Visit to the institute that is building its own science satellite. They need a mass trim mechanism: a motorised linear stage that shifts a heavy mass along a straight line, to bring the satellite's centre of mass onto its roll axis.

**What it must do**
- Move at least 9 kg through at least 500 mm, at 1 mm/s, and set it to within 0.1 mm.
- Take 11 kg more moving mass later without a new drive.
- Hold its place with the power off, also at launch: 20 g on the moving mass as delivered, along any axis.
- Survive a full-speed run into either end without jamming.

**Where it goes**
- On a flat, stiff panel with M4 threads in two rows 137 mm apart. We choose their places along the rows. The panel's flatness isn't known yet.
- Room: 1,150 long, 170 wide, 155 mm high. Struts cross both ends, so the top must slope down at 25 degrees over the last 35 mm.
- Hoist brackets and stays need two M8 threads, 70 mm apart, within 200 mm of each end, reachable when it is closed. The pair away from the connector faces square to the slope.
- Whole mass as delivered: 22 kg at most.
- Vacuum, and up to 50 K away from shop temperature. Closed against dust on the ground, but its air must get out during launch.

**Supply**
- 28 V, 34 W at most. Drive electronics sit elsewhere in the satellite, in two units; either must run the stage alone.
- One 26-contact D-subminiature connector, shell A, at one end, plugged in from outside.

**Buying and making**
Eight a year. This is a premium product: reliability comes well before cost. They want to change the motor in the clean room without disturbing the guide. We are a precision machining and sheet-metal shop. Eight sets pay for no moulds or press tools, and assembly is by hand.

The designer's answer:

## What the launch asks

The moving mass comes to about 10 kg, so 20 g gives 10 × 196 = 2,000 N along any axis, with the power off. In orbit the drive only overcomes friction. The hardest driving case is a ground test on end with the extra 11 kg: 21 × 9.81 = 206 N.

## Four choices that set the layout

| Choice | Taken | Alternative | Why it loses |
|---|---|---|---|
| Drive | Ball screw 16 × 5 | Toothed belt on a 20 mm pulley | At launch it puts 2,000 N × 10 mm = 20 N m on the brake; the screw puts 1.6 N m |
| Guide | One size 25 profile rail, screwed down along its length | Two 16 mm rods held at their ends | Simply supported over 750 mm, they bend about 13 mm under 2,000 N; the block has 4 mm below it |
| Motor | In line with the screw | Beside the screw, with a belt | Saves length that we don't need and adds a wearing part in vacuum |
| Base | 6 mm plate held flat by the panel | Self-supporting beam | Repeats the stiffness of the panel and spends mass |

A trapezoidal screw might hold without a brake, but its sliding nut has play and wears. The preloaded ball nut has no play. It drives back, so a brake is needed.

The screw runs 68 mm above the underside, through the block and 5.5 mm above its mid-height, so thrust hardly tips the carriage. Block and travel take 749 mm of the 1,000 mm base; drive and end frames take the rest.

## A block that can be made heavier

The block is 150 × 104 × 105 mm. A core holds nut and carriage, and five weights are screwed round it. In 304 stainless steel these six pieces have about 1,090 cm³ and 8.7 kg. Nut, carriage, stops and screws bring the moving mass to 10 kg. Aluminium would give 3 kg in the same space.

Tungsten alloy at 18 g/cm³ would add about 11 kg within the same outline. Only the weights and core change. The end weights are arches, so they go on over the screw.

## From 0.05 N m to the block

| Step | Working | Result |
|---|---|---|
| Motor through 50:1 gearhead, 80% | 0.05 × 50 × 0.8 | 2.0 N m |
| Screw, 90% | 2.0 × 2π / 0.005 × 0.9 | about 2,200 N |
| Needed | 21 kg lifted | 206 N |
| Speed | 600 rpm / 50 × 5 mm | 60 mm/min = 1 mm/s |
| One motor step | 5 mm / (200 × 50) | 0.0005 mm |

Without the gearhead the motor gives only 57 N, and its 0.2 N m brake can't hold 1.6 N m. Through the gearhead the brake holds 10 N m.

The screw's thread root is 13.3 mm in diameter. With the block at the far end, 740 mm of it is in compression. Taken as pinned at both ends, it buckles at π²EI/L² = 5.7 kN, against 2 kN.

Two angular contact bearings, back to back, fix the screw at the drive end. The far bearing slides in its sleeve. Steel and aluminium differ by about 806 × 12·10⁻⁶ × 50 = 0.5 mm over 50 K, and it has at least 3 mm each way.

Launch thrust acts 62 mm above the inner frame's foot. Tipping over the foot's edge, the more heavily loaded M5 screws take about 2.1 kN each, or 148 MPa.

## Ends meant not to jam

A nut driven against a shoulder wedges: at peak torque the screw pushes with 4,400 N. Instead, a pin on a collar meets a dog on the block in the last turn and stops the rotation. Pin and dog overlap by 2.7 mm; one turn earlier they pass with about 1.5 mm to spare. Travel between the stops is 599 mm.

Two limit switches at each end trip about 2.7 mm before the stop. Two inductive sensors count turns and show a stall within one turn. A full-speed run into the dog is estimated at 8 N m, still to be tested; the coupling is rated for 13 N m.

## Closing it, yet letting it breathe

Two sheet-metal covers meet on the inner frame. Three frames carry them on 1.5 mm silicone sponge, squeezed to 1 mm. Threaded inserts stand 1 mm proud within the sponge, so the screws clamp metal on metal.

The long cover has ports of 42 and 20 mm, closed by sintered filter discs. Roofs and far frame fall at 25 degrees at the ends. The M8 pads stand through windows, the far pair square to the slope. A small hatch lies above the coupling; its four posts are the highest points.

## Pieces, materials and processes

At eight a year, pieces are milled, turned, laser-cut, sawn from stock or bought.

| Family | Material | Process | What it asks of the shape |
|---|---|---|---|
| Baseplate, frames, connector block | 6061-T6 | Milled | Rounded pocket corners, flat seats, dowels for position |
| Core and weights | 304 | Milled | Plain blocks, notches open to an edge |
| Stop plates, collars | 420 | Milled; plates to be hardened | Dog in one piece with its plate |
| Cartridge, cap, sleeve, spacers | 303 | Turned | Bearing seats bored true |
| Motor bell, brake cover | 6061-T6 | Turned | Pilots at the joints |
| Cover skins, angles, straps | 5052-H32 | Laser-cut, some bent | Plain folds, riveted laps |
| Gaskets | Silicone sponge | Laser-cut | Flat outlines, some folded |

The switch brackets are sawn from 6063 angle, and the turn sensors' arm is laser-cut from 430.

Rail, carriage, screw, bearings, motor, gearhead, brake, coupling, switches and sensors are bought. Guide, screw and bearings have PFPE grease; motor, gearhead and brake are vacuum grade. The limit switches are only sealed, and need a test in vacuum.

## Wires that stay still

Nothing is wired to the block. Four pairs from the far end lie in a groove of 8 × 2 mm in the base, taped over beneath the block's path; two more join them at the outer frame. The 26 contacts serve motor (8), brake (4), temperature sensor (2), limit switches (8) and turn sensors (4). Motor and brake have two sets of windings, one for each drive unit.

## Order of assembly, and changing the motor

1. Press in the dowels, fix the rail against its datum pads and lay the harness.
2. Fit carriage, core, screw, stops and bearing frames.
3. Fit the bearings. Tighten the nut with the block at the drive end, then the far sleeve with the block at the far end.
4. Fit switches, sensors and outer frame, then slide in the drive as one unit.
5. Add weights, gaskets and covers.

To change the motor, run the block clear of the drive end and take both covers off, but leave the screws in the base's own four lugs. Put the covers' lug screws back. If the rail isn't level, prop the block from below: the brake comes out with the drive, and the screw drives back. Then unplug the drive, loosen the coupling through the bell's window and remove four screws. The drive slides 104 mm back through the outer frame and lifts out. Rail and screw stay put.

## Check against the brief

| Target | Verdict |
|---|---|
| 1,150 × 170 × 155 mm | Met: 1,004 × 149 × 137 with connector and hatch posts |
| 25 degree slope over the last 35 mm | Met: starts 40 mm from each end of the base |
| 22 kg at most | Estimated at 18.5 to 20 kg; to be weighed |
| 9 kg moving, 500 mm | Met: 10 kg, 599 mm |
| 11 kg more, 1 mm/s | Met: 2,200 N against 206 N |
| 0.1 mm | Missed at 50 K if steps alone are counted: screw and base differ by 599 × 12·10⁻⁶ × 50 = 0.36 mm over the travel. After a change of temperature the drive unit must count the steps from end switch to end switch, a run of ten minutes, and scale its count to them. The rest is to be tested: this is 7.2 degrees at the screw, and includes the gearhead's play and the scatter of the switches' trip points |
| Hold at 20 g | Brake met, 10 against 1.6 N m; whole stage to be tested |
| Run into an end | To be tested |
| 28 V, 34 W | Met, if the drive units hold the motor at 0.5 A a phase: motor 28 W at most, brake 5 W, switches and sensors 0.7 W, 33.7 W in all. At 50 K below shop temperature copper loses a fifth of its resistance: the brake then takes 5 / 0.8 = 6.2 W, but the motor, at the same current, saves more than that adds |
| Either drive unit alone | Met for windings, brake coils and limit switches; both units must be able to read the one pair of turn sensors |
| Vacuum, 50 K | Screw has room to expand; steel rail on aluminium plate, and running in vacuum, to be tested. First work out the rail's slip and bow (770 × 12·10⁻⁶ × 50 = 0.46 mm) and the motor's heat without air, and get the sponge's outgassing figures |
| Dust and venting | To be tested. The motor cover has no port, and the inner frame's web shuts it off but for the harness groove and the gaps in the fixed bearings: add a port through the web |
| M4 rows, M8 pairs, connector | Met: rows 137 mm apart; M8 threads 70 mm apart, 171 and 27 mm from the base's ends; 26 contacts, shell A |
| Motor change | Met, with both covers off and the block clear of the drive end, while the base's own four lugs hold the stage; to be tried for a drive that fails with the block there: it stands 3 mm from the inner frame and hides the four screws, so a way to turn the screw by hand must be worked out. In the satellite the drive needs 87 mm free beyond the base, clear of the strut: the M4 threads must be placed for that |
| Cost | Not costed |

Weak spots:
- Side load at launch puts 2,000 N × 51 mm = 102 N m of roll on the single carriage. This and the fixed bearings' axial load need their makers' confirmation.
- The base depends on the panel's flatness, which is unknown. The buyer must give it, and the rail's maker its limit, before the base is released.
- The covers share their lug screws with the base. These must go back in before work starts on an open stage. Until then nothing else would hold up to 20 kg, or 196 N, on a panel that may stand upright: so the base has four more lugs, two on each side, with M4 screws that the covers don't share. These four must stay in.
- Gearhead, screw and brake disc are single: one jam stops the stage. Whether that may stay is a question to the buyer, still open.

design.py (build123d, millimetres) builds the pieces and their assembly, and ends with product, the parts list, where each made piece names the folder of its shop programs. Its other words: bodies: what moves as one, the first standing still; joins: how the copies of a body hold; joints: a tree, each at 0 in the pose drawn; flexible: thin and springy; stops: copies that meet at the end of a range; couples: gears, screws, belts and cables; followers: pushed along until they touch; cables: drawn only; order: each copy with the way it comes from, and how far; show: about six seconds of the product at work; set: formed after fitting; beside: lies by the product; part_of: the larger machine; yearly: how many are made in a year; spec: the ratings, loads, sizes and flows of such a product; drives: what moves each axis; tools: tool points with their payload; unit: two parts of one bought reducer or screw. Part 1 of 3:

FILE: design.py
"""Mass trim mechanism of a spacecraft: a ball screw moves a heavy block along a rail."""

from functools import cache
from math import acos, cos, degrees, radians, sin, tan

from build123d import *


UP, DOWN, FORE, AFT, LEFT, RIGHT = (0, 0, 1), (0, 0, -1), (1, 0, 0), (-1, 0, 0), (0, 1, 0), (0, -1, 0)
ON_BASE = (Align.CENTER, Align.CENTER, Align.MIN)
SIDES = (-1, 1)


def polar(radius, angle):
    return radius * cos(radians(angle)), radius * sin(radians(angle))


def four(a, b):
    return [(i * a, j * b) for i in SIDES for j in SIDES]


# Threads, fits and shop radii. Every screw is set with vacuum-grade locking compound, which also seals its hole
PITCH = {2.5: 0.45, 3: 0.5, 4: 0.7, 5: 0.8, 6: 1, 12: 1.25}
CLEAR = {2.5: 2.9, 3: 3.4, 4: 4.5, 5: 5.5, 6: 6.6}
HEAD = {2.5: 4.5, 3: 5.5, 4: 7, 5: 8.5, 6: 10}
HEX_KEY = {2.5: 2, 3: 2.5, 4: 3, 5: 4, 6: 5}
DRILL_POINT = 140
LEAD_IN = 0.5
SLIP = 0.04  # taken off every pilot
EASY = 0.02  # added to reamed and bored holes that a pin, journal or ring must slide in
TIGHT = 0.02  # taken off the holes of press fits
CORNER_R = 4.5  # inside corners of milled pockets
DOWEL_D, DOWEL_L = 4, 10
DOWEL_SLOT_L = 5  # of a frame's two dowels, one stands in a hole and one in a slot

# Baseplate
BASE_L, BASE_W, BASE_T, BASE_R = 1000, 121, 6, 4
# The satellite holds the baseplate flat on a panel, by 16 M4 through the lugs of covers and base.
# 4 more, through lugs of the base alone, hold it while the covers are off
LUG_Y, LUG_R, LUG_PITCH = 68.5, 6, 158
GASKET_T, GASKET_W, GASKET_INSET = 1.5, 5, 2
SEATED = 1  # every gasket is closed-cell silicone sponge, squeezed by a third to this
SKIRT = 4  # the top gaskets are folded down so far and bonded to the side gaskets: their round shoulders lead the covers on
FRAME_CHAMFER = 1  # under these folds
LUG_STEP_Y, LUG_TOP = 63, BASE_T + SEATED  # the covers seat on bare lugs, which bonds them and sets the squeeze
MOTOR_LUG_X = 107
SPAN_LUGS = [255 + i * LUG_PITCH for i in range(5)]
OWN_LUGS = [SPAN_LUGS[i] + LUG_PITCH / 2 for i in (0, 3)]  # the covers' feet end 2 short of these screws' heads
SEAT_W, SEAT_TOP = 22, 8  # as wide as the rail's ground underside
DATUM_XS, DATUM_L, DATUM_W, DATUM_TOP = (360, 570, 780), 20, 3, 10
GROOVE_Y, GROOVE_W, GROOVE_DEPTH, GROOVE_XS = 42, 8, 2, (50, 987)  # the harness is laid in it before the frames go on
TAPE_W, TAPE_T, TAPE_XS = 14, 0.1, (198, 936)  # keeps the leads in it, under the block

# Rail and carriage: low profile guide, size 25
RAIL_X, RAIL_L, RAIL_W, RAIL_H = 168, 770, 23, 18
RAIL_PITCH, RAIL_END, RAIL_SINK = 60, 12, 9
RAIL_HOLES = [RAIL_X + RAIL_END + i * RAIL_PITCH for i in range(13)]
CARRIAGE_L, CARRIAGE_W, CARRIAGE_H, CARRIAGE_GRID, CARRIAGE_SHIFT, CARRIAGE_THREAD = 83, 48, 33, 35, -7, 9

# Frames
AXIS_Z = 68
FRAME_W, FRAME_H, RIM, FOOT_T = 107, 113, 4, 7
FRAME_AXIS = AXIS_Z - BASE_T
SIDE_HOLE_ZS = (27, 78)
# Every cover screw goes into an insert whose flange stands SEATED high within the sponge, and clamps the skin on it
COVER_INSERT_D, COVER_INSERT_PITCH, COVER_INSERT_FLANGE_D, COVER_THREAD = 6, 0.75, 7, 5.5
GASKET_HOLE = COVER_INSERT_FLANGE_D + 0.2
OUTER_X, OUTER_L, OUTER_HOLE_Y, OUTER_DOWEL_Y = 70.5, 27, 33, 18
INNER_X, INNER_L, INNER_WEB_T, INNER_HOLE_X, INNER_HOLE_Y = 170.5, 37, 9, 9, 14
FAR_X, FAR_L, FAR_WEB_T, FAR_HOLE_X, FAR_HOLE_Y = 967, 44, 6, -14.5, 22
FAR_CEILING, CREASE, BEVEL = 93, -8, 25
POCKET_DEPTH = 23
INNER_WEB = INNER_L / 2 - POCKET_DEPTH  # the face toward the block
INNER_BACK = INNER_WEB - INNER_WEB_T
FAR_WEB = POCKET_DEPTH - FAR_L / 2
FAR_BACK = FAR_WEB + FAR_WEB_T
BOSS_D, BOSS_H, PEDESTAL_W, TUNNEL_W, TUNNEL_H = 68, 12, 36, 26, 24
CORNER_BLOCK_Y, CORNER_BLOCK_Z = 25, 95
PAD, PAD_Y, PAD_PLAY = 22, 35, 0.5
PAD_H = 5  # clears the fitted covers' angles by 1.6, and their rivets and screws by 0.8
FAR_PAD_L, FAR_PAD_S = 24, 13  # along the bevel, from the crease
INSERT_D, INSERT_L, INSERT_FLANGE_D, INSERT_FLANGE_T = 12, 9, 15, 1  # M8, for the hoist's brackets and the satellite's stays
INSERT_THREAD, INSERT_DRILLED = 10.5, 13
FOOT_THREAD, FOOT_SINK_D, FOOT_SUNK = 9, 10.5, 3  # flat seats, so that the dowels alone place a frame
INNER_WEB_MID = INNER_WEB - INNER_WEB_T / 2
INNER_WEB_SCREWS = [(INNER_WEB_MID, s * 24) for s in SIDES]
INNER_FOOT_SCREWS = [(11, s * 30) for s in SIDES]
INNER_DOWELS = [(13, s * 19) for s in SIDES]
FAR_FOOT_SCREWS = [(x, s * y) for x, y in ((-14, 30), (15, 12)) for s in SIDES]
FAR_DOWELS = [(15, s * 28) for s in SIDES]
LEAD_SLOT_L = 8  # open to the end of the far frame's foot, which comes down round the leads
OUTER_SCREWS = [(0, s * OUTER_HOLE_Y) for s in SIDES]
OUTER_DOWELS = [(0, s * OUTER_DOWEL_Y) for s in SIDES]
JOINT_LUGS = [INNER_X + s * INNER_HOLE_X for s in SIDES]  # one for each cover, where they meet
INSIDE_W = FRAME_W - 2 * RIM
OUTER_TOP_HOLES = [(0, s * OUTER_HOLE_Y) for s in SIDES]
INNER_TOP_HOLES = four(INNER_HOLE_X, INNER_HOLE_Y)
FAR_TOP_HOLES = [(FAR_HOLE_X, s * FAR_HOLE_Y) for s in SIDES]
PADS = [(0, s * PAD_Y) for s in SIDES]
FAR_PADS = [(FAR_PAD_S, s * PAD_Y) for s in SIDES]
BEVEL_FACE = Plane(Pos(CREASE, 0, FRAME_H) * Rot(0, BEVEL, 0))
FAR_LOW = FRAME_H - (FAR_L / 2 - CREASE) * tan(radians(BEVEL))

# Ball screw 16 x 5 and its nut
SCREW_D, LEAD, BALL_CIRCLE_D, TRACK_D = 16, 5, 16.6, 3.3
SCREW_FROM, SCREW_TO = 188, 946
JOURNAL_D, TAIL_D = 12, 10
KEYS, KEY_L = {JOURNAL_D: (4, 2.5, 7.8), TAIL_D: (3, 1.8, 6.4)}, 8  # DIN 6885: width, seat in the shaft, reach of the keyway
DRIVE_END, LOCK_THREAD_FROM, LOCK_THREAD_L, TAIL_END, TAIL_THREAD = 119, 134, 12, 982, 10
NUT_D, NUT_L, NUT_FLANGE_D, NUT_FLANGE_T, NUT_FLATS = 40, 31, 63, 10, 48
NUT_SEAT_D = NUT_D + 0.5  # the nut floats until the screw, in its bearings, has lined it up
NUT_HOLES = four(*polar(51 / 2, 35))

# Dog stops: on the last turn the collar's pin meets the flank of the block's dog, 2.7 deep; a turn earlier it passes 1.5 clear.
# The screw comes with its keyseats timed to the nut within 30 degrees, which moves both figures by 0.4 at most.
COLLAR_T, COLLAR_HUB_R, COLLAR_LOBE_R, COLLAR_LOBE_AT = 8, 11, 16, 13
PIN_D, PIN_L, PIN_R, PIN_ANGLE = 8, 16, 19, 20
DOG_ANGLE, DOG_H, DOG_INNER, DOG_OUTER, DOG_BACK, DOG_ROOT = 45, 9, 14, 25, 2, 0.5
DOG_HOLLOW_R, DOG_HOLLOW_DEPTH = 5, 1.5  # the flank cradles the pin, which spreads the blow
STOP_W, STOP_H, STOP_T, STOP_R = 54, 52, 10, 8
TURNS_EACH_WAY = 60
HALF_STROKE = LEAD * (TURNS_EACH_WAY - (DOG_ANGLE - PIN_ANGLE) / 360)

# Block, measured from the screw's axis at the middle of the core
BLOCK_X, BLOCK_W, BLOCK_TOP, BLOCK_BOTTOM = 562, 104, 47, -58
WEIGHT_T, FRONT_T, REAR_T = 16, 30, 20
CORE_L, CORE_W, CORE_TOP = 100, BLOCK_W - 2 * WEIGHT_T, BLOCK_TOP - WEIGHT_T
CORE_SEAT = SEAT_TOP + CARRIAGE_H - AXIS_Z
SIDE_MID = (CORE_TOP + BLOCK_BOTTOM) / 2
CHANNEL_W, SCREW_WAY_D, NUT_BORE_DEPTH, GRIP, CORE_SINK_D = 50, 20, 32, 9, 10.5
SHOULDER_H = 5  # in the core's channel: the carriage's reference side lies against it
KEY_PIN = (-CORE_L / 2, 30.5, -43)  # a dowel in the core that only the rear weight has a hole for
NOTCH_W, NOTCH_DEPTH, WEIGHT_THREAD, NUT_THREAD = 15, 7, 9, 12
WEIGHT_Y, WEIGHT_Z = (BLOCK_W - WEIGHT_T) / 2, BLOCK_TOP - WEIGHT_T / 2
WINDOW_W, WINDOW_TOP, WINDOW_BOTTOM, WINDOW_CUT, RAIL_SLOT_W, WINDOW_R = 68, 30, -38, 14, 33, 6.5
TOP_SCREWS = four(25, WEIGHT_Y)
SIDE_SCREWS = [(s * (CORE_L - WEIGHT_T) / 2, z) for s in SIDES for z in (BLOCK_BOTTOM + WEIGHT_T / 2, CORE_TOP - WEIGHT_T / 2)]
END_TOP_Y, END_SIDE_ZS = 27, (-30, 8)
END_SCREWS = [(s * END_TOP_Y, WEIGHT_Z) for s in SIDES] + [(s * WEIGHT_Y, z) for s in SIDES for z in END_SIDE_ZS]
CARRIAGE_SCREWS = [(CARRIAGE_SHIFT + x, y) for x, y in four(CARRIAGE_GRID / 2, CARRIAGE_GRID / 2)]

# Fixed bearings 7001 and floating bearing 6000
FIXED_D, FLOAT_D, BEARING_W = 28, 26, 8
SPACER_D, SPACER_L, LOCKNUT_L = 16, 10, 8
CARTRIDGE_D, CARTRIDGE_FLANGE_D, CARTRIDGE_FLANGE_T, LIP_D = 36, 54, 5, 23
CAP_T, CAP_SPIGOT, CAP_BORE, CAP_THREAD = 5, 2.5, 17.5, 12
CAP_GAP = 0.5  # the cap bears on the outer rings, whatever their width, and not on the flange
CAP_SCREWS = [polar(22.5, a) for a in range(0, 360, 90)]
SLEEVE_D, SLEEVE_L, SLEEVE_FLANGE_D, SLEEVE_FLANGE_T = 32, 14, 52, 3
SLEEVE_FLOAT = 0.4  # taken off the sleeve, which is lined up with the block at the far end and then tightened
SLEEVE_SCREWS = four(*polar(21, 45))
CARTRIDGE_L = INNER_WEB_T + BOSS_H
BEARING_SEAT = CAP_SPIGOT - CAP_GAP + 2 * BEARING_W - CARTRIDGE_FLANGE_T
CARTRIDGE_X = INNER_X + INNER_BACK
CAP_X = CARTRIDGE_X - CARTRIDGE_FLANGE_T - CAP_GAP
FIXED_X = CAP_X + CAP_SPIGOT
FLOAT_X = SCREW_TO + COLLAR_T + SPACER_L
CIRCLIP_D, CIRCLIP_T, CIRCLIP_GROOVE = 9.6, 1, 1.1  # DIN 471
CIRCLIP_X = FLOAT_X + BEARING_W + 0.1  # room for the widths of collar, spacer and ring

# The index arm passes two sensors on the far frame's web, 1.5 clear of them; their order tells the way that the screw turns
ARM_W, ARM_L, ARM_T, ARM_TIP = 12, 27, 1.5, 7
TURN_SENSOR_ANGLE, TURN_SENSOR_R, TURN_SENSOR_W, TURN_SENSOR_L, TURN_SENSOR_H = 28, 30, 17, 7, 10
SENSOR_PAD_H, SENSOR_THREAD = 7, 7.5  # pads on the web bring the middle of each sensor's face opposite the arm's tip
SENSOR_SEAT = FAR_BACK + SENSOR_PAD_H
TURN_SENSOR_SCREWS = [(s * 5.5, -TURN_SENSOR_R - TURN_SENSOR_L / 2) for s in SIDES]
TURN_SENSOR_MOUTH = (0, -43, TURN_SENSOR_H / 2)
WEB_SENSOR_SCREWS = [tuple(Vector(p).rotate(Axis.Z, s * TURN_SENSOR_ANGLE))[:2] for s in SIDES for p in TURN_SENSOR_SCREWS]

# Drive
BELL_L, BELL_D, BELL_FLANGE_D, BELL_FLANGE_T, BELL_END_T = 63, 60, 88, 7, 5
BELL_SCREWS = four(*polar(39, 35))
BELL_WINDOW_L, BELL_WINDOW_W, BELL_WINDOW_AT = 32, 30, 24  # reaches the coupling's screws
DRIVE_D, GEARHEAD_L, MOTOR_L, GEAR_RATIO = 76, 34, 26, 50
GEAR_PILOT_D, GEAR_PILOT_L, GEAR_SHAFT_L, MOTOR_PILOT_D, MOTOR_SHAFT_D = 32, 3, 23, 38, 6
UNIT_THREAD, UNIT_PLAY, MOTOR_PILOT_L, SUN_L, SUN_D, CARRIER_D = 8, 0.05, 2, 12, 12, 26
ROTOR_D, END_WALL, SHAFT_OUT, SHAFT_FLAT, MOTOR_SINK = 32, 5, 15, 2.5, 7
GEAR_SCREWS = four(*polar(22.5, 45))
MOTOR_SCREWS = four(*polar(33, 45))
TIE_BOLTS = four(*polar(34, 45))
BRAKE_D, BRAKE_L, BRAKE_DISC_D = 46, 12, 30
BRAKE_SCREWS = [polar(19, a) for a in (90, 210, 330)]
BRAKE_COVER_D, BRAKE_COVER_T, BRAKE_COVER_LAP = 80, 2, 2
BRAKE_COVER_L = BRAKE_COVER_T + BRAKE_L + BRAKE_COVER_LAP
BRAKE_LEAD_D = 4
BRAKE_LEAD = (BRAKE_COVER_D / 2, 0, BRAKE_COVER_T + BRAKE_L / 2)
COUPLING_D, COUPLING_L, COUPLING_HUB, COUPLING_X = 33, 30, 10, 103
CLAMP_SCREW_R, CLAMP_SEAT, BELLOWS_ROOT_R, BELLOWS_CREST_R = 11.5, 3, 12, 15.5
CLAMP_ZS = (COUPLING_HUB / 2, COUPLING_L - COUPLING_HUB / 2)
SENSOR_X, SENSOR_ANGLE, SENSOR_H = 112, 20, 8
GEARHEAD_X = CARTRIDGE_X - BELL_L
MOTOR_X = GEARHEAD_X - GEARHEAD_L
BRAKE_X = MOTOR_X - MOTOR_L
MOTOR_LEAD_XS, MOTOR_LEAD_R = (44, 51), 41

# Switches, on brackets cut from 25 x 22 x 4 angle
ANGLE_H, ANGLE_L, ANGLE_T = 25, 22, 4
BRACKET_W, BRACKET_Y, BRACKET_Z = 20, 36, 7.5
BRACKET_SCREWS = [(s * 4.5, 18.5) for s in SIDES]
LEAD_HOLE_D, LEAD_Z, GROMMET_SQUEEZE = 6, 8, 0.3  # a switch's plug passes through the hole
SWITCH_X, SWITCH_L, SWITCH_W, SWITCH_T = 8.5, 14, 20, 6.4
SWITCH_SCREWS = [(SWITCH_X + 9, s * 9.5 / 2) for s in SIDES]
SWITCH_Z = ANGLE_T + SWITCH_T / 2
WEB_BRACKET_SCREWS = [(s * BRACKET_Y + y, BRACKET_Z + z) for s in SIDES for y, z in BRACKET_SCREWS]
WEB_LEAD_HOLES = [(s * BRACKET_Y, BRACKET_Z + LEAD_Z) for s in SIDES]
# A switch trips at 0.5 and the dog stops the block at 3.2: 2.3 or more are spare each way, of which the keyseats' timing,
# 50 K between base and screw, and the pieces' tolerances take 1.4
PLUNGER_D, PLUNGER_OUT, PLUNGER_TRAVEL = 3, 7, 5.5

# Connector: on the nose of a block that stands out through the motor cover's end, and is low enough for the drive to pass over it
SOCKET_X, SOCKET_Y, SOCKET_Z = 2.5, 21, 11
SOCKET_L, SOCKET_W, SOCKET_H, SOCKET_R, SOCKET_REBATE = 15, 48, 21, 3, 5
NOSE_L, NOSE_W, NOSE_H, NOSE_PLAY = 3, 42, 18, 0.3
SOCKET_HOLES, SOCKET_CUT_W, SOCKET_CUT_H, SOCKET_CUT_R, SOCKET_BACK, SOCKET_FLANGE_T = 33.3, 28, 11.5, 2.5, 12, 1  # D-subminiature shell A
SOCKET_SCREWS = [(s * SOCKET_HOLES / 2, SOCKET_Z) for s in SIDES]
SOCKET_FOOT_SCREWS, SOCKET_THREAD = [(10, s * 19.5) for s in SIDES], 5
JACK_H, JACK_STUD, JACK_THREAD = 5, 6, 7
CLIP_X, CLIP_Y, CLIP_REACH, CLIP_BORE = 108, 22, 7, 3

# Keyed, latching plugs of the leads: width and thickness of the tongue
SIGNAL_PLUG, DRIVE_PLUG = (4, 2), (19, 4)
TONGUE_DEPTH, PLUG_L, PLUG_RIM, RECEPTACLE_L, RECEPTACLE_WALL, BARB = 4, 5, 0.5, 9, 0.8, 0.35
SIGNAL_AXIS = SIGNAL_PLUG[1] / 2 + RECEPTACLE_WALL  # over the face that the socket is bonded to
NEAR_MOUTHS = [(135, s * 33, BASE_T + SIGNAL_AXIS) for s in SIDES]
FAR_MOUTHS = [(FAR_X + FAR_BACK + 3.2, s * 20, BASE_T + FOOT_T + SIGNAL_AXIS) for s in SIDES]
DRIVE_MOUTH = (34, 47, BASE_T + RECEPTACLE_L)

# Covers, measured from the crease of the bevel toward the closed end, and up from the lower edge
SKIN, TRIM, BEND_R, EDGE_R = 1, 1.2, 1.2, 3
COVER_HALF, COVER_H = FRAME_W / 2 + SEATED, FRAME_H
COVER_CREASE_X, COVER_RUN = 959.5, 36
OUT_Y, OUT_Z, OUT_END = COVER_HALF + SKIN, COVER_H + SKIN, COVER_RUN + SKIN
ROOF_W = 2 * (OUT_Y - EDGE_R)
OUT_CREASE = SKIN * tan(radians(BEVEL / 2))
OUT_KNEE = OUT_Z - (OUT_END - OUT_CREASE) * tan(radians(BEVEL))
SEAM = 0.2  # filled with silicone from inside
TOP_LEG, SIDE_LEG = 9, 10.8
TOP_SETBACK = EDGE_R * tan(radians(BEVEL / 2)) + SEAM
KNEE_SETBACK = EDGE_R * tan(radians((90 - BEVEL) / 2)) + SEAM
BEVEL_ANGLE_L = (OUT_END - OUT_CREASE) / cos(radians(BEVEL)) - TOP_SETBACK - KNEE_SETBACK
FOOT_H, FOOT_W, LUG_FILLET = 12.5, 7.5, 2
STRAP_W, DOUBLER_W, DOUBLER_ZS = 12, 13, (15, 90)
STRAP_REACH = OUT_Y - TOP_LEG - SEAM
RIVET_D, RIVET_HOLE, RIVET_IN = 2, 2.1, 7.3
ROOF_RIVET_IN = (EDGE_R + TOP_LEG) / 2
SLOT_L, TONGUE_L, TONGUE_W = 7.5, 12, 46
WINDOW_LONGER = 1.5  # the far pads lean, and their windows come straight down over them


def in_long(x):
    """A place along the base, as the long cover measures it."""
    return x - COVER_CREASE_X


def in_motor(x):
    """The same for the motor cover, which faces the other way."""
    return BASE_L - x - COVER_CREASE_X


LONG_OPEN, MOTOR_OPEN, HOOD_FROM = in_long(INNER_X + 0.5), in_motor(INNER_X - 0.5), in_long(934.5)
LONG_STRAPS, MID_STRAP, MOTOR_STRAP = (in_long(191), in_long(938)), in_long(560), in_motor(150)
LONG_FOOT = (LONG_OPEN, LONG_STRAPS[1] + STRAP_W / 2)
MOTOR_FOOT = (MOTOR_OPEN, in_motor(80))
LONG_LUGS = [in_long(x) for x in (JOINT_LUGS[1], *SPAN_LUGS)]
MOTOR_LUGS = [in_motor(x) for x in (JOINT_LUGS[0], MOTOR_LUG_X)]
LONG_FOOT_RIVETS = [in_long(x) for x in (200, *[x + LUG_PITCH / 2 for x in SPAN_LUGS[:-1]], 925)]
MOTOR_FOOT_RIVETS = [in_motor(x) for x in (112, 146)]
FOOT_RIVET_Z, STRAP_RIVET_ZS, STRAP_RIVET_YS, CORNER_RIVET_ZS = 7.5, (24, 60, 96), (-33, -11, 11, 33), (8, 35, 62, 87)
BEVEL_RIVETS, BEVEL_TOP_RIVET = (7, 21), (32, -ROOF_RIVET_IN)
LONG_ANGLE_RIVETS = [s * x for s in SIDES for x in (LUG_PITCH / 2, 3 * LUG_PITCH / 2, 374)]  # from the middle of a top angle
MOTOR_ANGLE_RIVETS = [-44.5, 0, 44.5]
COVER_HOLE_ZS = [z - SEATED for z in SIDE_HOLE_ZS]
VENT_X, VENT_Z, VENT_L, VENT_H, VENT_R, VENT_BASE_T, VENT_PLATE_T = in_long(551), 60, 110, 72, 4, 6, 3
VENT_FACE = VENT_BASE_T + SEATED + VENT_PLATE_T
VENT_BOSS_D = 5.5  # the plate is drawn onto these
VENT_PORTS = ((18, 42), (-32, 20))  # place, diameter
SCREEN_LAP, SCREEN_T = 3, 0.5
VENT_SCREWS = four(25, 30.5) + four(49.5, 13)
VENT_CAP_SCREWS = [(-37.5, 30.5), (-12.5, 30.5)]
HATCH_X, HATCH_L, HATCH_W, HATCH_T, HATCH_LAP, EAR_R = in_motor(118), 45, 54, 3, 6, 3.5
HATCH_POSTS, POST_L = four(19, 32), 16
POST_H, CLINCH_D = 13, 4.2  # the screws stand proud as posts, locked by the nuts that hold the hatch

# the motor cover comes down 1 short of its place, and is then pushed home against the connector's gasket.
LONG_COVER = Pos(964, 206.5, 0) * Rot(0, 0, 0.9)
MOTOR_COVER = Pos(8, 192.5, 0) * Rot(0, 0, 181)
LOOSE_X, LOOSE_PITCH = -400, 12


# ---------------------------------------------------------------- features

def facing(point, way):
    """The place of something whose +z looks along way."""
    return Plane(point, z_dir=way).location


def along_screw(x, way=1, turn=0):
    """The place of a round piece on the screw's axis: its +z along the screw, its +y up, then turned toward +y."""
    return Pos(x, 0, AXIS_Z) * Rot(-turn, 0, 0) * Plane((0, 0, 0), x_dir=(0, way, 0), z_dir=(way, 0, 0)).location


def section(points):
    """Half the section of a round piece, as (radius, z), to be revolved about z."""
    with BuildSketch(Plane.XZ) as half:
        Polygon(*points, align=None)
    return half.sketch


@cache
def hole(d, depth, sink=0, point=False, core=None):
    """A hole from z = 0 down. sink: diameter of a 90 degree countersink; core: (diameter, depth) of the tap drill below a thread."""
    mouth = [(0, 0), (sink / 2, 0), (d / 2, (d - sink) / 2)] if sink else [(0, 0), (d / 2, 0)]
    last, deep = core or (d, depth)
    floor = [(d / 2, -depth)] + ([(last / 2, -depth), (last / 2, -deep)] if core else [])
    with BuildPart() as tool:
        revolve(section(mouth + floor + [(0, -deep - point * last / 2 / tan(radians(DRILL_POINT / 2)))]), Axis.Z)
    return tool.part


def tap_drill(d, pitch=None):
    return round(d - (pitch or PITCH[d]) + 0.001, 1 if d > 3 else 2)


def drilled_depth(d, thread, pitch=None):
    return thread + round(3 * (pitch or PITCH[d]) + 0.5)


def blind_thread(d, depth):
    return hole(d, depth, point=True, core=(tap_drill(d), drilled_depth(d, depth)))


def insert_seat():
    with BuildPart() as seat:
        add(hole(INSERT_D, INSERT_THREAD, core=(tap_drill(INSERT_D), INSERT_DRILLED)))
        add(hole(INSERT_FLANGE_D, INSERT_FLANGE_T))
    return seat.part


def cover_seat():
    """Blind seat of a cover insert; the screw's tip ends in the drilled hole below it."""
    return hole(COVER_INSERT_D, COVER_THREAD, point=True, core=(tap_drill(COVER_INSERT_D, COVER_INSERT_PITCH), drilled_depth(COVER_INSERT_D, COVER_THREAD, COVER_INSERT_PITCH)))


def countersink(d):
    """Mouth of the seat of an ISO 10642 head."""
    return 2.24 * d


def cut(tool, points, way=UP):
    """Sinks the tool at each point into the face that looks along way."""
    with Locations(*[facing(p, way) for p in points]):
        add(tool, mode=Mode.SUBTRACT)


def at_x(x, points, lift=0):
    return [(x, y, z + lift) for y, z in points]


def at_y(y, points):
    return [(x, y, z) for x, z in points]


def at_z(z, points, shift=0):
    return [(x + shift, y, z) for x, y in points]


def corners(sketch, *points):
    return [sketch.vertices().sort_by_distance(p)[0] for p in points]


def bent_strip(plane, points, thickness, radius):
    """Section of a bent sheet: points is its inside, clockwise."""
    line = [Vector(p) for p in points]
    normals = [(b - a).normalized().rotate(Axis.Z, 90) for a, b in zip(line, line[1:])]
    mitres = [normals[0], *[(m + n) / (1 + m.dot(n)) for m, n in zip(normals, normals[1:])], normals[-1]]
    outside = [p + m * thickness for p, m in zip(line, mitres)]
    with BuildSketch(plane) as strip:
        with BuildLine():
            FilletPolyline(*line, radius=radius)
            FilletPolyline(*outside, radius=radius + thickness)
            Line(line[0], outside[0])
            Line(line[-1], outside[-1])
        make_face()
    return strip.sketch


# ---------------------------------------------------------------- baseplate

BASE_LUG_HOLES = [(x, s * LUG_Y) for x in (MOTOR_LUG_X, *JOINT_LUGS, *SPAN_LUGS, *OWN_LUGS) for s in SIDES]
BASE_FRAME_SCREWS = at_z(0, INNER_WEB_SCREWS + INNER_FOOT_SCREWS, INNER_X) + at_z(0, FAR_FOOT_SCREWS, FAR_X)
BASE_SOCKET_SCREWS = [(SOCKET_X + x, SOCKET_Y + y, 0) for x, y in SOCKET_FOOT_SCREWS]
BASE_DOWELS = at_z(BASE_T, OUTER_DOWELS, OUTER_X) + at_z(BASE_T, INNER_DOWELS, INNER_X) + at_z(BASE_T, FAR_DOWELS, FAR_X)
CLIP_SCREW = (CLIP_X, CLIP_Y + CLIP_REACH, BASE_T)


def base_outline():
    with BuildSketch() as plan:
        with Locations((BASE_L / 2, 0)):
            RectangleRounded(BASE_L, BASE_W, BASE_R)
        with Locations(*[(x, 0) for x in (MOTOR_LUG_X, *SPAN_LUGS, *OWN_LUGS)]):
            SlotCenterToCenter(2 * LUG_Y, 2 * LUG_R, rotation=90)
        with Locations((INNER_X, 0)):
            RectangleRounded(2 * (INNER_HOLE_X + LUG_R), 2 * (LUG_Y + LUG_R), LUG_R)
        fillet([v for v in plan.vertices() if abs(abs(v.Y) - BASE_W / 2) < 0.01 and 2 * BASE_R < v.X < BASE_L - 2 * BASE_R], CORNER_R)
    return plan.sketch


def rail_seat():
    """It runs out under the datums, and is milled back to the width of the rail's ground underside between them."""
    reach = RAIL_W / 2 + DATUM_W
    ends = [RAIL_X - DATUM_L, *DATUM_XS, RAIL_X + RAIL_L + DATUM_L]
    with BuildSketch() as plan:
        with Locations((RAIL_X, -reach)):
            Rectangle(RAIL_L, reach + SEAT_W / 2, align=Align.MIN)
        for start, end in zip(ends, ends[1:]):
            with Locations(((start + end) / 2, -SEAT_W / 2 - CORNER_R)):
                SlotOverall(end - start - DATUM_L, 2 * CORNER_R, mode=Mode.SUBTRACT)
    return plan.sketch


def rail_datums():
    with BuildSketch() as plan:
        with Locations(*[(x, -(RAIL_W + DATUM_W) / 2) for x in DATUM_XS]):
            Rectangle(DATUM_L, DATUM_W)
    return plan.sketch


def make_baseplate():
    with BuildPart() as base:
        extrude(base_outline(), LUG_TOP)
        with Locations((BASE_L / 2, 0, BASE_T)):
            Box(BASE_L + 2, 2 * LUG_STEP_Y, BASE_T, align=ON_BASE, mode=Mode.SUBTRACT)
        extrude(rail_seat(), SEAT_TOP)
        extrude(rail_datums(), DATUM_TOP)
        with BuildSketch(Plane.XY.offset(BASE_T)):
            with Locations((sum(GROOVE_XS) / 2, GROOVE_Y)):
                SlotCenterToCenter(GROOVE_XS[1] - GROOVE_XS[0], GROOVE_W)
        extrude(amount=-GROOVE_DEPTH, mode=Mode.SUBTRACT)
        cut(hole(CLEAR[4], LUG_TOP), at_z(LUG_TOP, BASE_LUG_HOLES))
        cut(hole(6, SEAT_TOP), [(x, 0, SEAT_TOP) for x in RAIL_HOLES])
        cut(hole(4, BASE_T), at_z(BASE_T, OUTER_SCREWS, OUTER_X))
        cut(hole(3, BASE_T), [CLIP_SCREW])
        cut(hole(FOOT_SINK_D, FOOT_SUNK, core=(CLEAR[5], BASE_T)), BASE_FRAME_SCREWS, DOWN)
        cut(hole(CLEAR[3], BASE_T, countersink(3)), BASE_SOCKET_SCREWS, DOWN)
        cut(hole(DOWEL_D - TIGHT, BASE_T, DOWEL_D + 2 * LEAD_IN), BASE_DOWELS)
    return base.part


def make_base_gasket():
    with BuildPart() as gasket:
        with BuildSketch():
            RectangleRounded(BASE_L - 2 * GASKET_INSET, FRAME_W + 2 * GASKET_W, 1)
            RectangleRounded(BASE_L - 2 * (GASKET_INSET + GASKET_W), FRAME_W, 1, mode=Mode.SUBTRACT)
        extrude(amount=GASKET_T)
    return gasket.part


# ---------------------------------------------------------------- frames: origin at the middle of the foot's underside

def side_holes(x):
    return [(x, z) for z in SIDE_HOLE_ZS]


def frame_outline(height=FRAME_H):
    with BuildSketch(Plane.YZ) as face:
        Rectangle(FRAME_W, height, align=(Align.CENTER, Align.MIN))
    return face.sketch


def chamfered_outline():
    with BuildSketch(Plane.YZ) as face:
        Rectangle(FRAME_W, FRAME_H, align=(Align.CENTER, Align.MIN))
        chamfer(face.vertices().group_by(Axis.Y)[-1], FRAME_CHAMFER)
    return face.sketch


def dowel_slot(dowels):
    with BuildSketch() as slot:
        with Locations(dowels[1]):
            SlotOverall(DOWEL_SLOT_L, DOWEL_D + EASY, rotation=90)
    return slot.sketch


def dowel_seats(dowels, foot):
    """A reamed hole, and a slot in line with it."""
    cut(hole(DOWEL_D + EASY, foot, DOWEL_D + 2 * LEAD_IN), at_z(0, dowels), DOWN)
    extrude(dowel_slot(dowels), foot, mode=Mode.SUBTRACT)


def frame_window(x, floor, ceiling=FRAME_H - RIM):
    with BuildSketch(Plane.YZ.offset(x)) as window:
        with Locations((0, (floor + ceiling) / 2)):
            RectangleRounded(INSIDE_W, ceiling - floor, CORNER_R)
    return window.sketch


def make_outer_frame():
    with BuildPart() as frame:
        extrude(chamfered_outline(), OUTER_L / 2, both=True)
        extrude(frame_window(0, RIM), OUTER_L / 2, both=True, mode=Mode.SUBTRACT)
        cut(hole(COVER_INSERT_D, RIM), at_z(FRAME_H, OUTER_TOP_HOLES))
        for s in SIDES:
            cut(hole(COVER_INSERT_D, RIM), at_y(s * FRAME_W / 2, side_holes(0)), (0, s, 0))
        cut(hole(CLEAR[4], RIM), at_z(0, OUTER_SCREWS), DOWN)
        dowel_seats(OUTER_DOWELS, RIM)
    return frame.part


def inner_pocket(x, boss):
    """The inner frame's pocket toward the block; at the web it runs round the bearing boss and its pedestal."""
    ceiling, half = FRAME_H - RIM, INSIDE_W / 2
    with BuildSketch(Plane.YZ.offset(x)) as pocket:
        Polygon((-half, FOOT_T), (half, FOOT_T), (half, CORNER_BLOCK_Z), (CORNER_BLOCK_Y, CORNER_BLOCK_Z), (CORNER_BLOCK_Y, ceiling),
                (-CORNER_BLOCK_Y, ceiling), (-CORNER_BLOCK_Y, CORNER_BLOCK_Z), (-half, CORNER_BLOCK_Z), align=None)
        if boss:
            with Locations((0, FRAME_AXIS)):
                Circle(BOSS_D / 2, mode=Mode.SUBTRACT)
            Rectangle(PEDESTAL_W, 2 * FRAME_AXIS, mode=Mode.SUBTRACT)
        fillet([v for v in pocket.vertices() if abs(v.Y - FRAME_AXIS) > 1], CORNER_R)
    return pocket.sketch


def rail_tunnel():
    with BuildSketch(Plane.YZ.offset(INNER_WEB)) as tunnel:
        RectangleRounded(TUNNEL_W, 2 * TUNNEL_H, CORNER_R)
    return tunnel.sketch


def pads(plane, points, length, play=0):
    with BuildSketch(plane) as squares:
        with Locations(*points):
            RectangleRounded(length + 2 * play, PAD + 2 * play, 0.5)
    return squares.sketch


def make_inner_frame():
    with BuildPart() as frame:
        extrude(chamfered_outline(), INNER_L / 2, both=True)
        extrude(inner_pocket(INNER_WEB + BOSS_H, False), POCKET_DEPTH, mode=Mode.SUBTRACT)
        extrude(inner_pocket(INNER_WEB, True), BOSS_H, mode=Mode.SUBTRACT)
        extrude(rail_tunnel(), POCKET_DEPTH, mode=Mode.SUBTRACT)
        extrude(frame_window(INNER_BACK, FOOT_T), -INNER_L, mode=Mode.SUBTRACT)
        extrude(pads(Plane.XY.offset(FRAME_H), PADS, PAD), PAD_H)
        cut(insert_seat(), at_z(FRAME_H + PAD_H, PADS))
        cut(hole(CARTRIDGE_D, CARTRIDGE_L, CARTRIDGE_D + 2 * LEAD_IN), [(INNER_BACK, 0, FRAME_AXIS)], AFT)
        cut(blind_thread(4, CAP_THREAD), at_x(INNER_BACK, CAP_SCREWS, FRAME_AXIS), AFT)
        cut(hole(CLEAR[4], INNER_WEB_T), at_x(INNER_BACK, BELL_SCREWS, FRAME_AXIS), AFT)
        cut(hole(3, INNER_WEB_T), at_x(INNER_BACK, WEB_BRACKET_SCREWS), AFT)
        cut(hole(LEAD_HOLE_D, INNER_WEB_T), at_x(INNER_BACK, WEB_LEAD_HOLES), AFT)
        cut(cover_seat(), at_z(FRAME_H, INNER_TOP_HOLES[:2]))
        cut(hole(COVER_INSERT_D, RIM), at_z(FRAME_H, INNER_TOP_HOLES[2:]))
        for s in SIDES:
            cut(cover_seat(), at_y(s * FRAME_W / 2, side_holes(-INNER_HOLE_X)), (0, s, 0))
            cut(hole(COVER_INSERT_D, RIM), at_y(s * FRAME_W / 2, side_holes(INNER_HOLE_X)), (0, s, 0))
        cut(blind_thread(5, FOOT_THREAD), at_z(0, INNER_WEB_SCREWS), DOWN)
        cut(hole(5, FOOT_T), at_z(0, INNER_FOOT_SCREWS), DOWN)
        dowel_seats(INNER_DOWELS, FOOT_T)
    return frame.part


def lead_slot():
    with BuildSketch() as slot:
        with Locations((FAR_L / 2, GROOVE_Y - 1)):
            RectangleRounded(2 * LEAD_SLOT_L, GROOVE_W + 2, 2.5)
    return slot.sketch


def sensor_pads():
    with BuildSketch(Plane.YZ.offset(FAR_BACK)) as seats:
        with Locations(*[Pos(0, FRAME_AXIS) * Rot(0, 0, s * TURN_SENSOR_ANGLE) * Pos(0, -TURN_SENSOR_R - TURN_SENSOR_L / 2) for s in SIDES]):
            RectangleRounded(TURN_SENSOR_W, TURN_SENSOR_L, 1)
    return seats.sketch


FAR_TOP = [(-FAR_L / 2, FRAME_H), (CREASE, FRAME_H), (FAR_L / 2, FAR_LOW)]


def make_far_frame():
    with BuildPart() as frame:
        with BuildSketch(Plane.XZ):
            Polygon((-FAR_L / 2, 0), (FAR_L / 2, 0), *FAR_TOP[::-1], align=None)
        extrude(amount=FRAME_W / 2, both=True)
        chamfer([edge for edge in frame.edges() if edge.center().Z > FAR_LOW and abs(edge.center().Y) > PAD_Y], FRAME_CHAMFER)
        extrude(frame_window(FAR_WEB, FOOT_T, FAR_CEILING), -FAR_L, mode=Mode.SUBTRACT)
        extrude(frame_window(FAR_BACK, FOOT_T, FAR_CEILING), FAR_L, mode=Mode.SUBTRACT)
        extrude(sensor_pads(), SENSOR_PAD_H)
        extrude(pads(BEVEL_FACE, FAR_PADS, FAR_PAD_L), PAD_H)
        cut(insert_seat(), [BEVEL_FACE.from_local_coords(p) for p in at_z(PAD_H, FAR_PADS)], BEVEL_FACE.z_dir)
        cut(hole(SLEEVE_D, FAR_WEB_T, SLEEVE_D + 2 * LEAD_IN), [(FAR_BACK, 0, FRAME_AXIS)], FORE)
        cut(hole(4, FAR_WEB_T), at_x(FAR_BACK, SLEEVE_SCREWS, FRAME_AXIS), FORE)
        cut(hole(3, FAR_WEB_T), at_x(FAR_BACK, WEB_BRACKET_SCREWS), FORE)
        cut(blind_thread(2.5, SENSOR_THREAD), at_x(SENSOR_SEAT, WEB_SENSOR_SCREWS, FRAME_AXIS), FORE)
        cut(hole(LEAD_HOLE_D, FAR_WEB_T), at_x(FAR_BACK, WEB_LEAD_HOLES), FORE)
        cut(cover_seat(), at_z(FRAME_H, FAR_TOP_HOLES))
        for s in SIDES:
            cut(hole(COVER_INSERT_D, RIM), at_y(s * FRAME_W / 2, side_holes(CREASE)), (0, s, 0))
        cut(hole(5, FOOT_T), at_z(0, FAR_FOOT_SCREWS), DOWN)
        dowel_seats(FAR_DOWELS, FOOT_T)
        extrude(lead_slot(), FOOT_T + 1, mode=Mode.SUBTRACT)
    return frame.part


def skirted(plane):
    """Section of a top gasket, folded down over both sides of its frame."""
    half = FRAME_W / 2
    return bent_strip(plane, [(-half, -SKIRT), (-half, 0), (half, 0), (half, -SKIRT)], GASKET_T, GASKET_T)


def top_gasket(length, holes, windows):
    with BuildPart() as gasket:
        extrude(skirted(Plane.YZ), length / 2, both=True)
        cut(hole(GASKET_HOLE, GASKET_T), at_z(GASKET_T, holes))
        if windows:
            extrude(pads(Plane.XY, PADS, PAD, PAD_PLAY), GASKET_T, mode=Mode.SUBTRACT)
    return gasket.part


SKIRT_SETBACK = SKIRT * tan(radians(BEVEL / 2))  # at the far frame's crease


def side_gasket(length, hole_xs, bevelled=False):
    """Drawn flat: its y is the frame's height. It stands on the base gasket, and ends under the top gasket's skirt."""
    lean, drop = polar(SKIRT, 90 - BEVEL)
    top = [(length / 2 - lean, FAR_LOW - drop), (CREASE - SKIRT_SETBACK, FRAME_H - SKIRT)] if bevelled else [(length / 2, FRAME_H - SKIRT)]
    with BuildPart() as gasket:
        with BuildSketch():
            Polygon((-length / 2, GASKET_T), (top[0][0], GASKET_T), *top, (-length / 2, FRAME_H - SKIRT), align=None)
            with Locations(*[p for x in hole_xs for p in side_holes(x)]):
                Circle(GASKET_HOLE / 2, mode=Mode.SUBTRACT)
        extrude(amount=GASKET_T)
    return gasket.part


def make_outer_top_gasket():
    return top_gasket(OUTER_L, OUTER_TOP_HOLES, False)


def make_inner_top_gasket():
    return top_gasket(INNER_L, INNER_TOP_HOLES, True)


def make_outer_side_gasket():
    return side_gasket(OUTER_L, [0])


def make_inner_side_gasket():
    return side_gasket(INNER_L, [-INNER_HOLE_X, INNER_HOLE_X])


def make_far_side_gasket():
    return side_gasket(FAR_L, [CREASE], True)


def pad_windows(crease, height, thickness, longer=0):
    """What clears the far pads in a sheet that is bent over the crease; the windows run on through the bend."""
    slope = Plane(Pos(crease, 0, height) * Rot(0, BEVEL, 0))
    with BuildPart() as windows:
        with BuildSketch(slope):
            with Locations(*[(0, s * PAD_Y) for s in SIDES]):
                Rectangle(FAR_PAD_S + FAR_PAD_L / 2 + 2 * PAD_PLAY + longer, PAD + 2 * PAD_PLAY, align=(Align.MIN, Align.CENTER))
        extrude(amount=2 * thickness, both=True)
        with Locations(*[(crease, s * PAD_Y, height) for s in SIDES]):
            Box(2, PAD + 2 * PAD_PLAY, 4 * thickness)
    return windows.part


def make_far_top_gasket():
    """Its skirts are notched at the crease."""
    slope, notch = Pos(CREASE, 0, 0) * Rot(0, BEVEL, 0), SKIRT_SETBACK + SEAM
    with BuildPart() as gasket:
        extrude(bent_strip(Plane.XZ, [(x, z - FRAME_H) for x, z in FAR_TOP], GASKET_T, GASKET_T), FRAME_W / 2 - GASKET_T, both=True)
        extrude(skirted(Plane.YZ.offset(-FAR_L / 2)), FAR_L / 2 + CREASE - notch, dir=FORE)
        extrude(slope * skirted(Plane.YZ.offset(notch)), (FAR_L / 2 - CREASE) / cos(radians(BEVEL)) - notch, dir=BEVEL_FACE.x_dir)
        add(pad_windows(CREASE, 0, GASKET_T), mode=Mode.SUBTRACT)
        cut(hole(GASKET_HOLE, GASKET_T), at_z(GASKET_T, FAR_TOP_HOLES))
    return gasket.part


# ---------------------------------------------------------------- block
# Stainless steel throughout

def core_channel(shoulder=False):
    with BuildSketch() as channel:
        with Locations((0, CHANNEL_W / 2)):
            Rectangle(CORE_L + CHANNEL_W, (CHANNEL_W + CARRIAGE_W) / 2 if shoulder else CHANNEL_W, align=(Align.CENTER, Align.MAX))
    return channel.sketch


def make_core():
    with BuildPart() as core:
        with Locations((0, 0, BLOCK_BOTTOM)):
            Box(CORE_L, CORE_W, CORE_TOP - BLOCK_BOTTOM, align=ON_BASE)
        extrude(Pos(0, 0, BLOCK_BOTTOM) * core_channel(), CORE_SEAT - SHOULDER_H - BLOCK_BOTTOM, mode=Mode.SUBTRACT)
        extrude(Pos(0, 0, CORE_SEAT) * core_channel(True), -SHOULDER_H, mode=Mode.SUBTRACT)
        cut(hole(DOWEL_D - TIGHT, DOWEL_L / 2, DOWEL_D + 2 * LEAD_IN, True, (DOWEL_D - 0.2, DOWEL_L / 2 + 1)), [KEY_PIN], AFT)
        cut(hole(SCREW_WAY_D, CORE_L), [(CORE_L / 2, 0, 0)], FORE)
        cut(hole(NUT_SEAT_D, NUT_BORE_DEPTH, NUT_SEAT_D + 2 * LEAD_IN), [(CORE_L / 2, 0, 0)], FORE)
        cut(hole(CORE_SINK_D, CORE_TOP - CORE_SEAT - GRIP, core=(CLEAR[6], CORE_TOP - CORE_SEAT)), at_z(CORE_TOP, CARRIAGE_SCREWS))
        for s in SIDES:
            cut(blind_thread(5, NUT_THREAD), at_x(s * CORE_L / 2, NUT_HOLES), (s, 0, 0))
            cut(hole(6, (CORE_W - CHANNEL_W) / 2), at_y(s * CORE_W / 2, SIDE_SCREWS[::2]), (0, s, 0))
            cut(blind_thread(6, WEIGHT_THREAD), at_y(s * CORE_W / 2, SIDE_SCREWS[1::2]), (0, s, 0))
    return core.part


def notches(plane, places):
    """Seats for sunk screw heads, open to the nearest edge. places: (x, y, direction of that edge)."""
    with BuildSketch(plane) as seats:
        for x, y, angle in places:
            with Locations(Pos(x, y) * Rot(0, 0, angle) * Pos(NOTCH_W / 2, 0)):
                SlotCenterToCenter(NOTCH_W, NOTCH_W)
    return seats.sketch


def top_notches():
    return notches(Plane.XY.offset(WEIGHT_T), [(x, y, 90 if y > 0 else -90) for x, y in TOP_SCREWS])


def make_top_weight():
    with BuildPart() as weight:
        Box(CORE_L, BLOCK_W, WEIGHT_T, align=ON_BASE)
        extrude(top_notches(), -NOTCH_DEPTH, mode=Mode.SUBTRACT)
        cut(hole(CLEAR[6], WEIGHT_T), at_z(WEIGHT_T, TOP_SCREWS))
        for s in SIDES:
            cut(blind_thread(6, WEIGHT_THREAD), [(s * CORE_L / 2, i * END_TOP_Y, WEIGHT_T / 2) for i in SIDES], (s, 0, 0))
    return weight.part


def side_notches():
    with BuildSketch(Plane.XZ.offset(WEIGHT_T / 2)) as seats:
        with Locations(*[(x, SIDE_MID + z) for x, z in four(CORE_L / 2, CORE_TOP - SIDE_MID)]):
            RectangleRounded(2 * WEIGHT_T, 2 * WEIGHT_T, WINDOW_R)
    return seats.sketch


def make_side_weight():
    with BuildPart() as weight:
        with Locations((0, 0, SIDE_MID)):
            Box(CORE_L, WEIGHT_T, CORE_TOP - BLOCK_BOTTOM)
        extrude(side_notches(), -NOTCH_DEPTH, mode=Mode.SUBTRACT)
        cut(hole(CLEAR[6], WEIGHT_T), at_y(-WEIGHT_T / 2, SIDE_SCREWS), RIGHT)
        cut(blind_thread(6, WEIGHT_THREAD), [(x, 0, CORE_TOP) for x, y in TOP_SCREWS[::2]])
        for s in SIDES:
            cut(blind_thread(6, WEIGHT_THREAD), [(s * CORE_L / 2, 0, z) for z in END_SIDE_ZS], (s, 0, 0))
    return weight.part


def end_outline():
    """An arch that clears the stop plate, the screw and the rail."""
    half, slot = WINDOW_W / 2, RAIL_SLOT_W / 2
    window = [(slot, BLOCK_BOTTOM), (slot, WINDOW_BOTTOM), (half, WINDOW_BOTTOM), (half, WINDOW_TOP - WINDOW_CUT), (half - WINDOW_CUT, WINDOW_TOP)]
    with BuildSketch() as arch:
        Polygon((BLOCK_W / 2, BLOCK_BOTTOM), (BLOCK_W / 2, BLOCK_TOP), (-BLOCK_W / 2, BLOCK_TOP), (-BLOCK_W / 2, BLOCK_BOTTOM),
                *[(-x, y) for x, y in window], *window[::-1], align=None)
        fillet(corners(arch, *[(s * x, y) for x, y in window[2:] for s in SIDES]), WINDOW_R)
    return arch.sketch


def end_notches(thickness):
    return notches(Plane.XY.offset(thickness), [(x, y, 90 if y == WEIGHT_Z else 0 if x > 0 else 180) for x, y in END_SCREWS])


KEY_HOLE = (-KEY_PIN[1], KEY_PIN[2])  # as the rear weight has it


def end_weight(thickness, key_holes=()):
    with BuildPart() as weight:
        extrude(end_outline(), thickness)
        extrude(end_notches(thickness), -NOTCH_DEPTH, mode=Mode.SUBTRACT)
        cut(hole(CLEAR[6], thickness), at_z(thickness, END_SCREWS))
        if key_holes:
            cut(hole(CLEAR[4], thickness), at_z(thickness, key_holes))
    return weight.part


def make_front_weight():
    return end_weight(FRONT_T)


def make_rear_weight():
    return end_weight(REAR_T, [KEY_HOLE])


def stop_outline():
    with BuildSketch() as plate:
        Rectangle(STOP_W, STOP_H)
        chamfer(plate.vertices(), STOP_R)
    return plate.sketch


def dog():
    """The floor of the hollow in its flank lies half a pin beside the radius at which the pin comes to rest."""
    flank = [Vector(PIN_D / 2 - DOG_HOLLOW_DEPTH, r).rotate(Axis.Z, DOG_ANGLE) for r in (DOG_INNER, DOG_OUTER)]
    with BuildSketch() as lug:
        Polygon(flank[0], (DOG_BACK, DOG_INNER), (DOG_BACK, DOG_OUTER), flank[1], align=None)
        with Locations(Rot(0, 0, DOG_ANGLE + 90) * Pos(PIN_R, DOG_HOLLOW_R - PIN_D / 2)):
            Circle(DOG_HOLLOW_R, mode=Mode.SUBTRACT)
        fillet(lug.vertices(), 0.5)
    return lug.sketch

def make_stop_plate():
    with BuildPart() as plate:
        extrude(stop_outline(), STOP_T)
        extrude(dog(), STOP_T + DOG_H)
        fillet(plate.faces().filter_by(Plane.XY).sort_by(Axis.Z)[1].inner_wires()[0].edges(), DOG_ROOT)
        cut(hole(SCREW_WAY_D, STOP_T), [(0, 0, STOP_T)])
        cut(hole(CLEAR[5], STOP_T), at_z(STOP_T, NUT_HOLES))
    return plate.part


# ---------------------------------------------------------------- on the screw: all built along z

def collar_outline():
    slant = 90 - degrees(acos((COLLAR_LOBE_R - COLLAR_HUB_R) / COLLAR_LOBE_AT))
    hub, lobe = Vector(polar(COLLAR_HUB_R, -slant)), Vector(polar(COLLAR_LOBE_R, -slant)) + Vector(0, COLLAR_LOBE_AT)
    with BuildSketch() as egg:
        with BuildLine():
            Line(hub, lobe)
            Line((-hub.X, hub.Y), (-lobe.X, lobe.Y))
            ThreePointArc(lobe, (0, COLLAR_LOBE_AT + COLLAR_LOBE_R), (-lobe.X, lobe.Y))
            ThreePointArc(hub, (0, -COLLAR_HUB_R), (-hub.X, hub.Y))
        make_face()
    return egg.sketch


def keyway(shaft, turn=0):
    width, _, reach = KEYS[shaft]
    with BuildSketch() as slot:
        Rectangle(width, reach, rotation=turn, align=(Align.CENTER, Align.MIN))
    return slot.sketch


def make_stop_collar():
    with BuildPart() as collar:
        extrude(collar_outline(), COLLAR_T, dir=UP)
        for z, way in ((COLLAR_T, UP), (0, DOWN)):
            cut(hole(JOURNAL_D + EASY, COLLAR_T, JOURNAL_D + LEAD_IN), [(0, 0, z)], way)
        cut(hole(PIN_D - TIGHT, COLLAR_T, PIN_D + 2 * LEAD_IN), [(0, PIN_R, COLLAR_T)])
        extrude(keyway(JOURNAL_D), COLLAR_T, mode=Mode.SUBTRACT)
    return collar.part


def wall(d, z0, z1, inside=False, first=LEAD_IN, last=LEAD_IN):
    """One diameter of a turned outline, from z0 up to z1, with a chamfer at either end."""
    r, way = d / 2, 1 if inside else -1
    start = [(r + way * first, z0), (r, z0 + first)] if first else [(r, z0)]
    end = [(r, z1 - last), (r + way * last, z1)] if last else [(r, z1)]
    return start + end


def turned(outside, inside):
    return section(outside + inside[::-1])


SPACER = wall(SPACER_D, 0, SPACER_L, first=0.2, last=0.2), wall(JOURNAL_D + 0.05, 0, SPACER_L, True, 0.3, 0.3)
CARTRIDGE = (wall(CARTRIDGE_FLANGE_D - SLIP, -CARTRIDGE_FLANGE_T, 0) + wall(CARTRIDGE_D - SLIP, 0, CARTRIDGE_L, first=0),
             wall(FIXED_D, -CARTRIDGE_FLANGE_T, BEARING_SEAT, True, last=0) + wall(LIP_D, BEARING_SEAT, CARTRIDGE_L, True))
CAP = (wall(CARTRIDGE_FLANGE_D - 1, -CAP_T, 0) + wall(FIXED_D - SLIP, 0, CAP_SPIGOT, first=0),
       wall(CAP_BORE, -CAP_T, 0, True) + wall(LIP_D, 0, CAP_SPIGOT, True, 0, 0.3))
SLEEVE = (wall(SLEEVE_FLANGE_D, -SLEEVE_FLANGE_T, 0) + wall(SLEEVE_D - SLEEVE_FLOAT, 0, SLEEVE_L, first=0),
          wall(FLOAT_D + EASY, -SLEEVE_FLANGE_T, SLEEVE_L, True))
BELL = (wall(BELL_D, 0, BELL_L - BELL_FLANGE_T, last=0) + wall(BELL_FLANGE_D, BELL_L - BELL_FLANGE_T, BELL_L),
        wall(GEAR_PILOT_D, 0, BELL_END_T, True) + wall(CARTRIDGE_FLANGE_D, BELL_END_T, BELL_L, True, first=0))
BRAKE_COVER = (wall(BRAKE_COVER_D, 0, BRAKE_COVER_L, first=1, last=0.3),
               wall(MOTOR_SHAFT_D, 0, BRAKE_COVER_T, True, 0, 0) + wall(DRIVE_D + 0.2, BRAKE_COVER_T, BRAKE_COVER_L, True, 0, 0.3))


def make_spacer():
    with BuildPart() as spacer:
        revolve(turned(*SPACER), Axis.Z)
    return spacer.part


def make_bearing_cartridge():
    with BuildPart() as cartridge:
        revolve(turned(*CARTRIDGE), Axis.Z)
        cut(hole(CLEAR[4], CARTRIDGE_FLANGE_T), at_z(0, CAP_SCREWS))
    return cartridge.part


def make_bearing_cap():
    with BuildPart() as cap:
        revolve(turned(*CAP), Axis.Z)
        cut(hole(CLEAR[4], CAP_T), at_z(0, CAP_SCREWS))
    return cap.part


def make_floating_sleeve():
    with BuildPart() as sleeve:
        revolve(turned(*SLEEVE), Axis.Z)
        cut(hole(CLEAR[4], SLEEVE_FLANGE_T), at_z(0, SLEEVE_SCREWS))
    return sleeve.part


def bell_window():
    with BuildSketch(Plane.YZ.offset(-BELL_D / 2)) as window:
        with Locations((0, BELL_WINDOW_AT)):
            RectangleRounded(BELL_WINDOW_W, BELL_WINDOW_L, CORNER_R)
    return window.sketch


def make_motor_bell():
    with BuildPart() as bell:
        revolve(turned(*BELL), Axis.Z)
        extrude(bell_window(), BELL_D / 4, mode=Mode.SUBTRACT)
        cut(hole(4, BELL_FLANGE_T), at_z(BELL_L, BELL_SCREWS))
        cut(hole(CLEAR[4], BELL_END_T), at_z(BELL_END_T, GEAR_SCREWS))
    return bell.part


def make_brake_cover():
    with BuildPart() as cover:
        revolve(turned(*BRAKE_COVER), Axis.Z)
        cut(hole(CLEAR[3], BRAKE_COVER_T), at_z(BRAKE_COVER_T, BRAKE_SCREWS))
        cut(hole(BRAKE_LEAD_D, 2 * BRAKE_COVER_T), [BRAKE_LEAD], FORE)
    return cover.part


def make_index_arm():
    """Its tip is the flag of the turn sensors."""
    with BuildPart() as arm:
        profile = bent_strip(Plane.YZ, [(ARM_W / 2, ARM_T), (-ARM_L, ARM_T), (-ARM_L, ARM_TIP)], ARM_T, ARM_T)
        extrude(profile, ARM_W / 2, both=True)
        fillet(arm.edges().filter_by(Axis.Z).group_by(Axis.Y)[-1], ARM_W / 2 - 1)
        cut(hole(CLEAR[4], ARM_T), [(0, 0, ARM_T)])
    return arm.part


# ---------------------------------------------------------------- switch bracket, with its origin on the angle's outer corner, and connector block

def stock_angle():
    with BuildSketch(Plane.XZ) as angle:
        Rectangle(ANGLE_L, ANGLE_T, align=Align.MIN)
        Rectangle(ANGLE_T, ANGLE_H, align=Align.MIN)
    return angle.sketch


def make_switch_bracket():
    with BuildPart() as bracket:
        extrude(stock_angle(), BRACKET_W / 2, both=True)
        cut(hole(2.5, ANGLE_T), at_z(0, SWITCH_SCREWS), DOWN)
        cut(hole(CLEAR[3], ANGLE_T), at_x(0, BRACKET_SCREWS), AFT)
        cut(hole(LEAD_HOLE_D, ANGLE_T), [(0, 0, LEAD_Z)], AFT)
    return bracket.part


def socket_opening():
    with BuildSketch(Plane.YZ) as opening:
        with Locations((0, SOCKET_Z)):
            RectangleRounded(SOCKET_CUT_W, SOCKET_CUT_H, SOCKET_CUT_R)
    return opening.sketch


def socket_outline(width=SOCKET_W, top=SOCKET_H, bottom=0):
    with BuildSketch(Plane.YZ) as face:
        with Locations((0, bottom)):
            Rectangle(width, top - bottom, align=(Align.CENTER, Align.MIN))
        fillet(face.vertices().group_by(Axis.Y)[-1], SOCKET_R)
    return face.sketch


def nose_outline(play=0):
    return socket_outline(NOSE_W + 2 * play, NOSE_H + play)
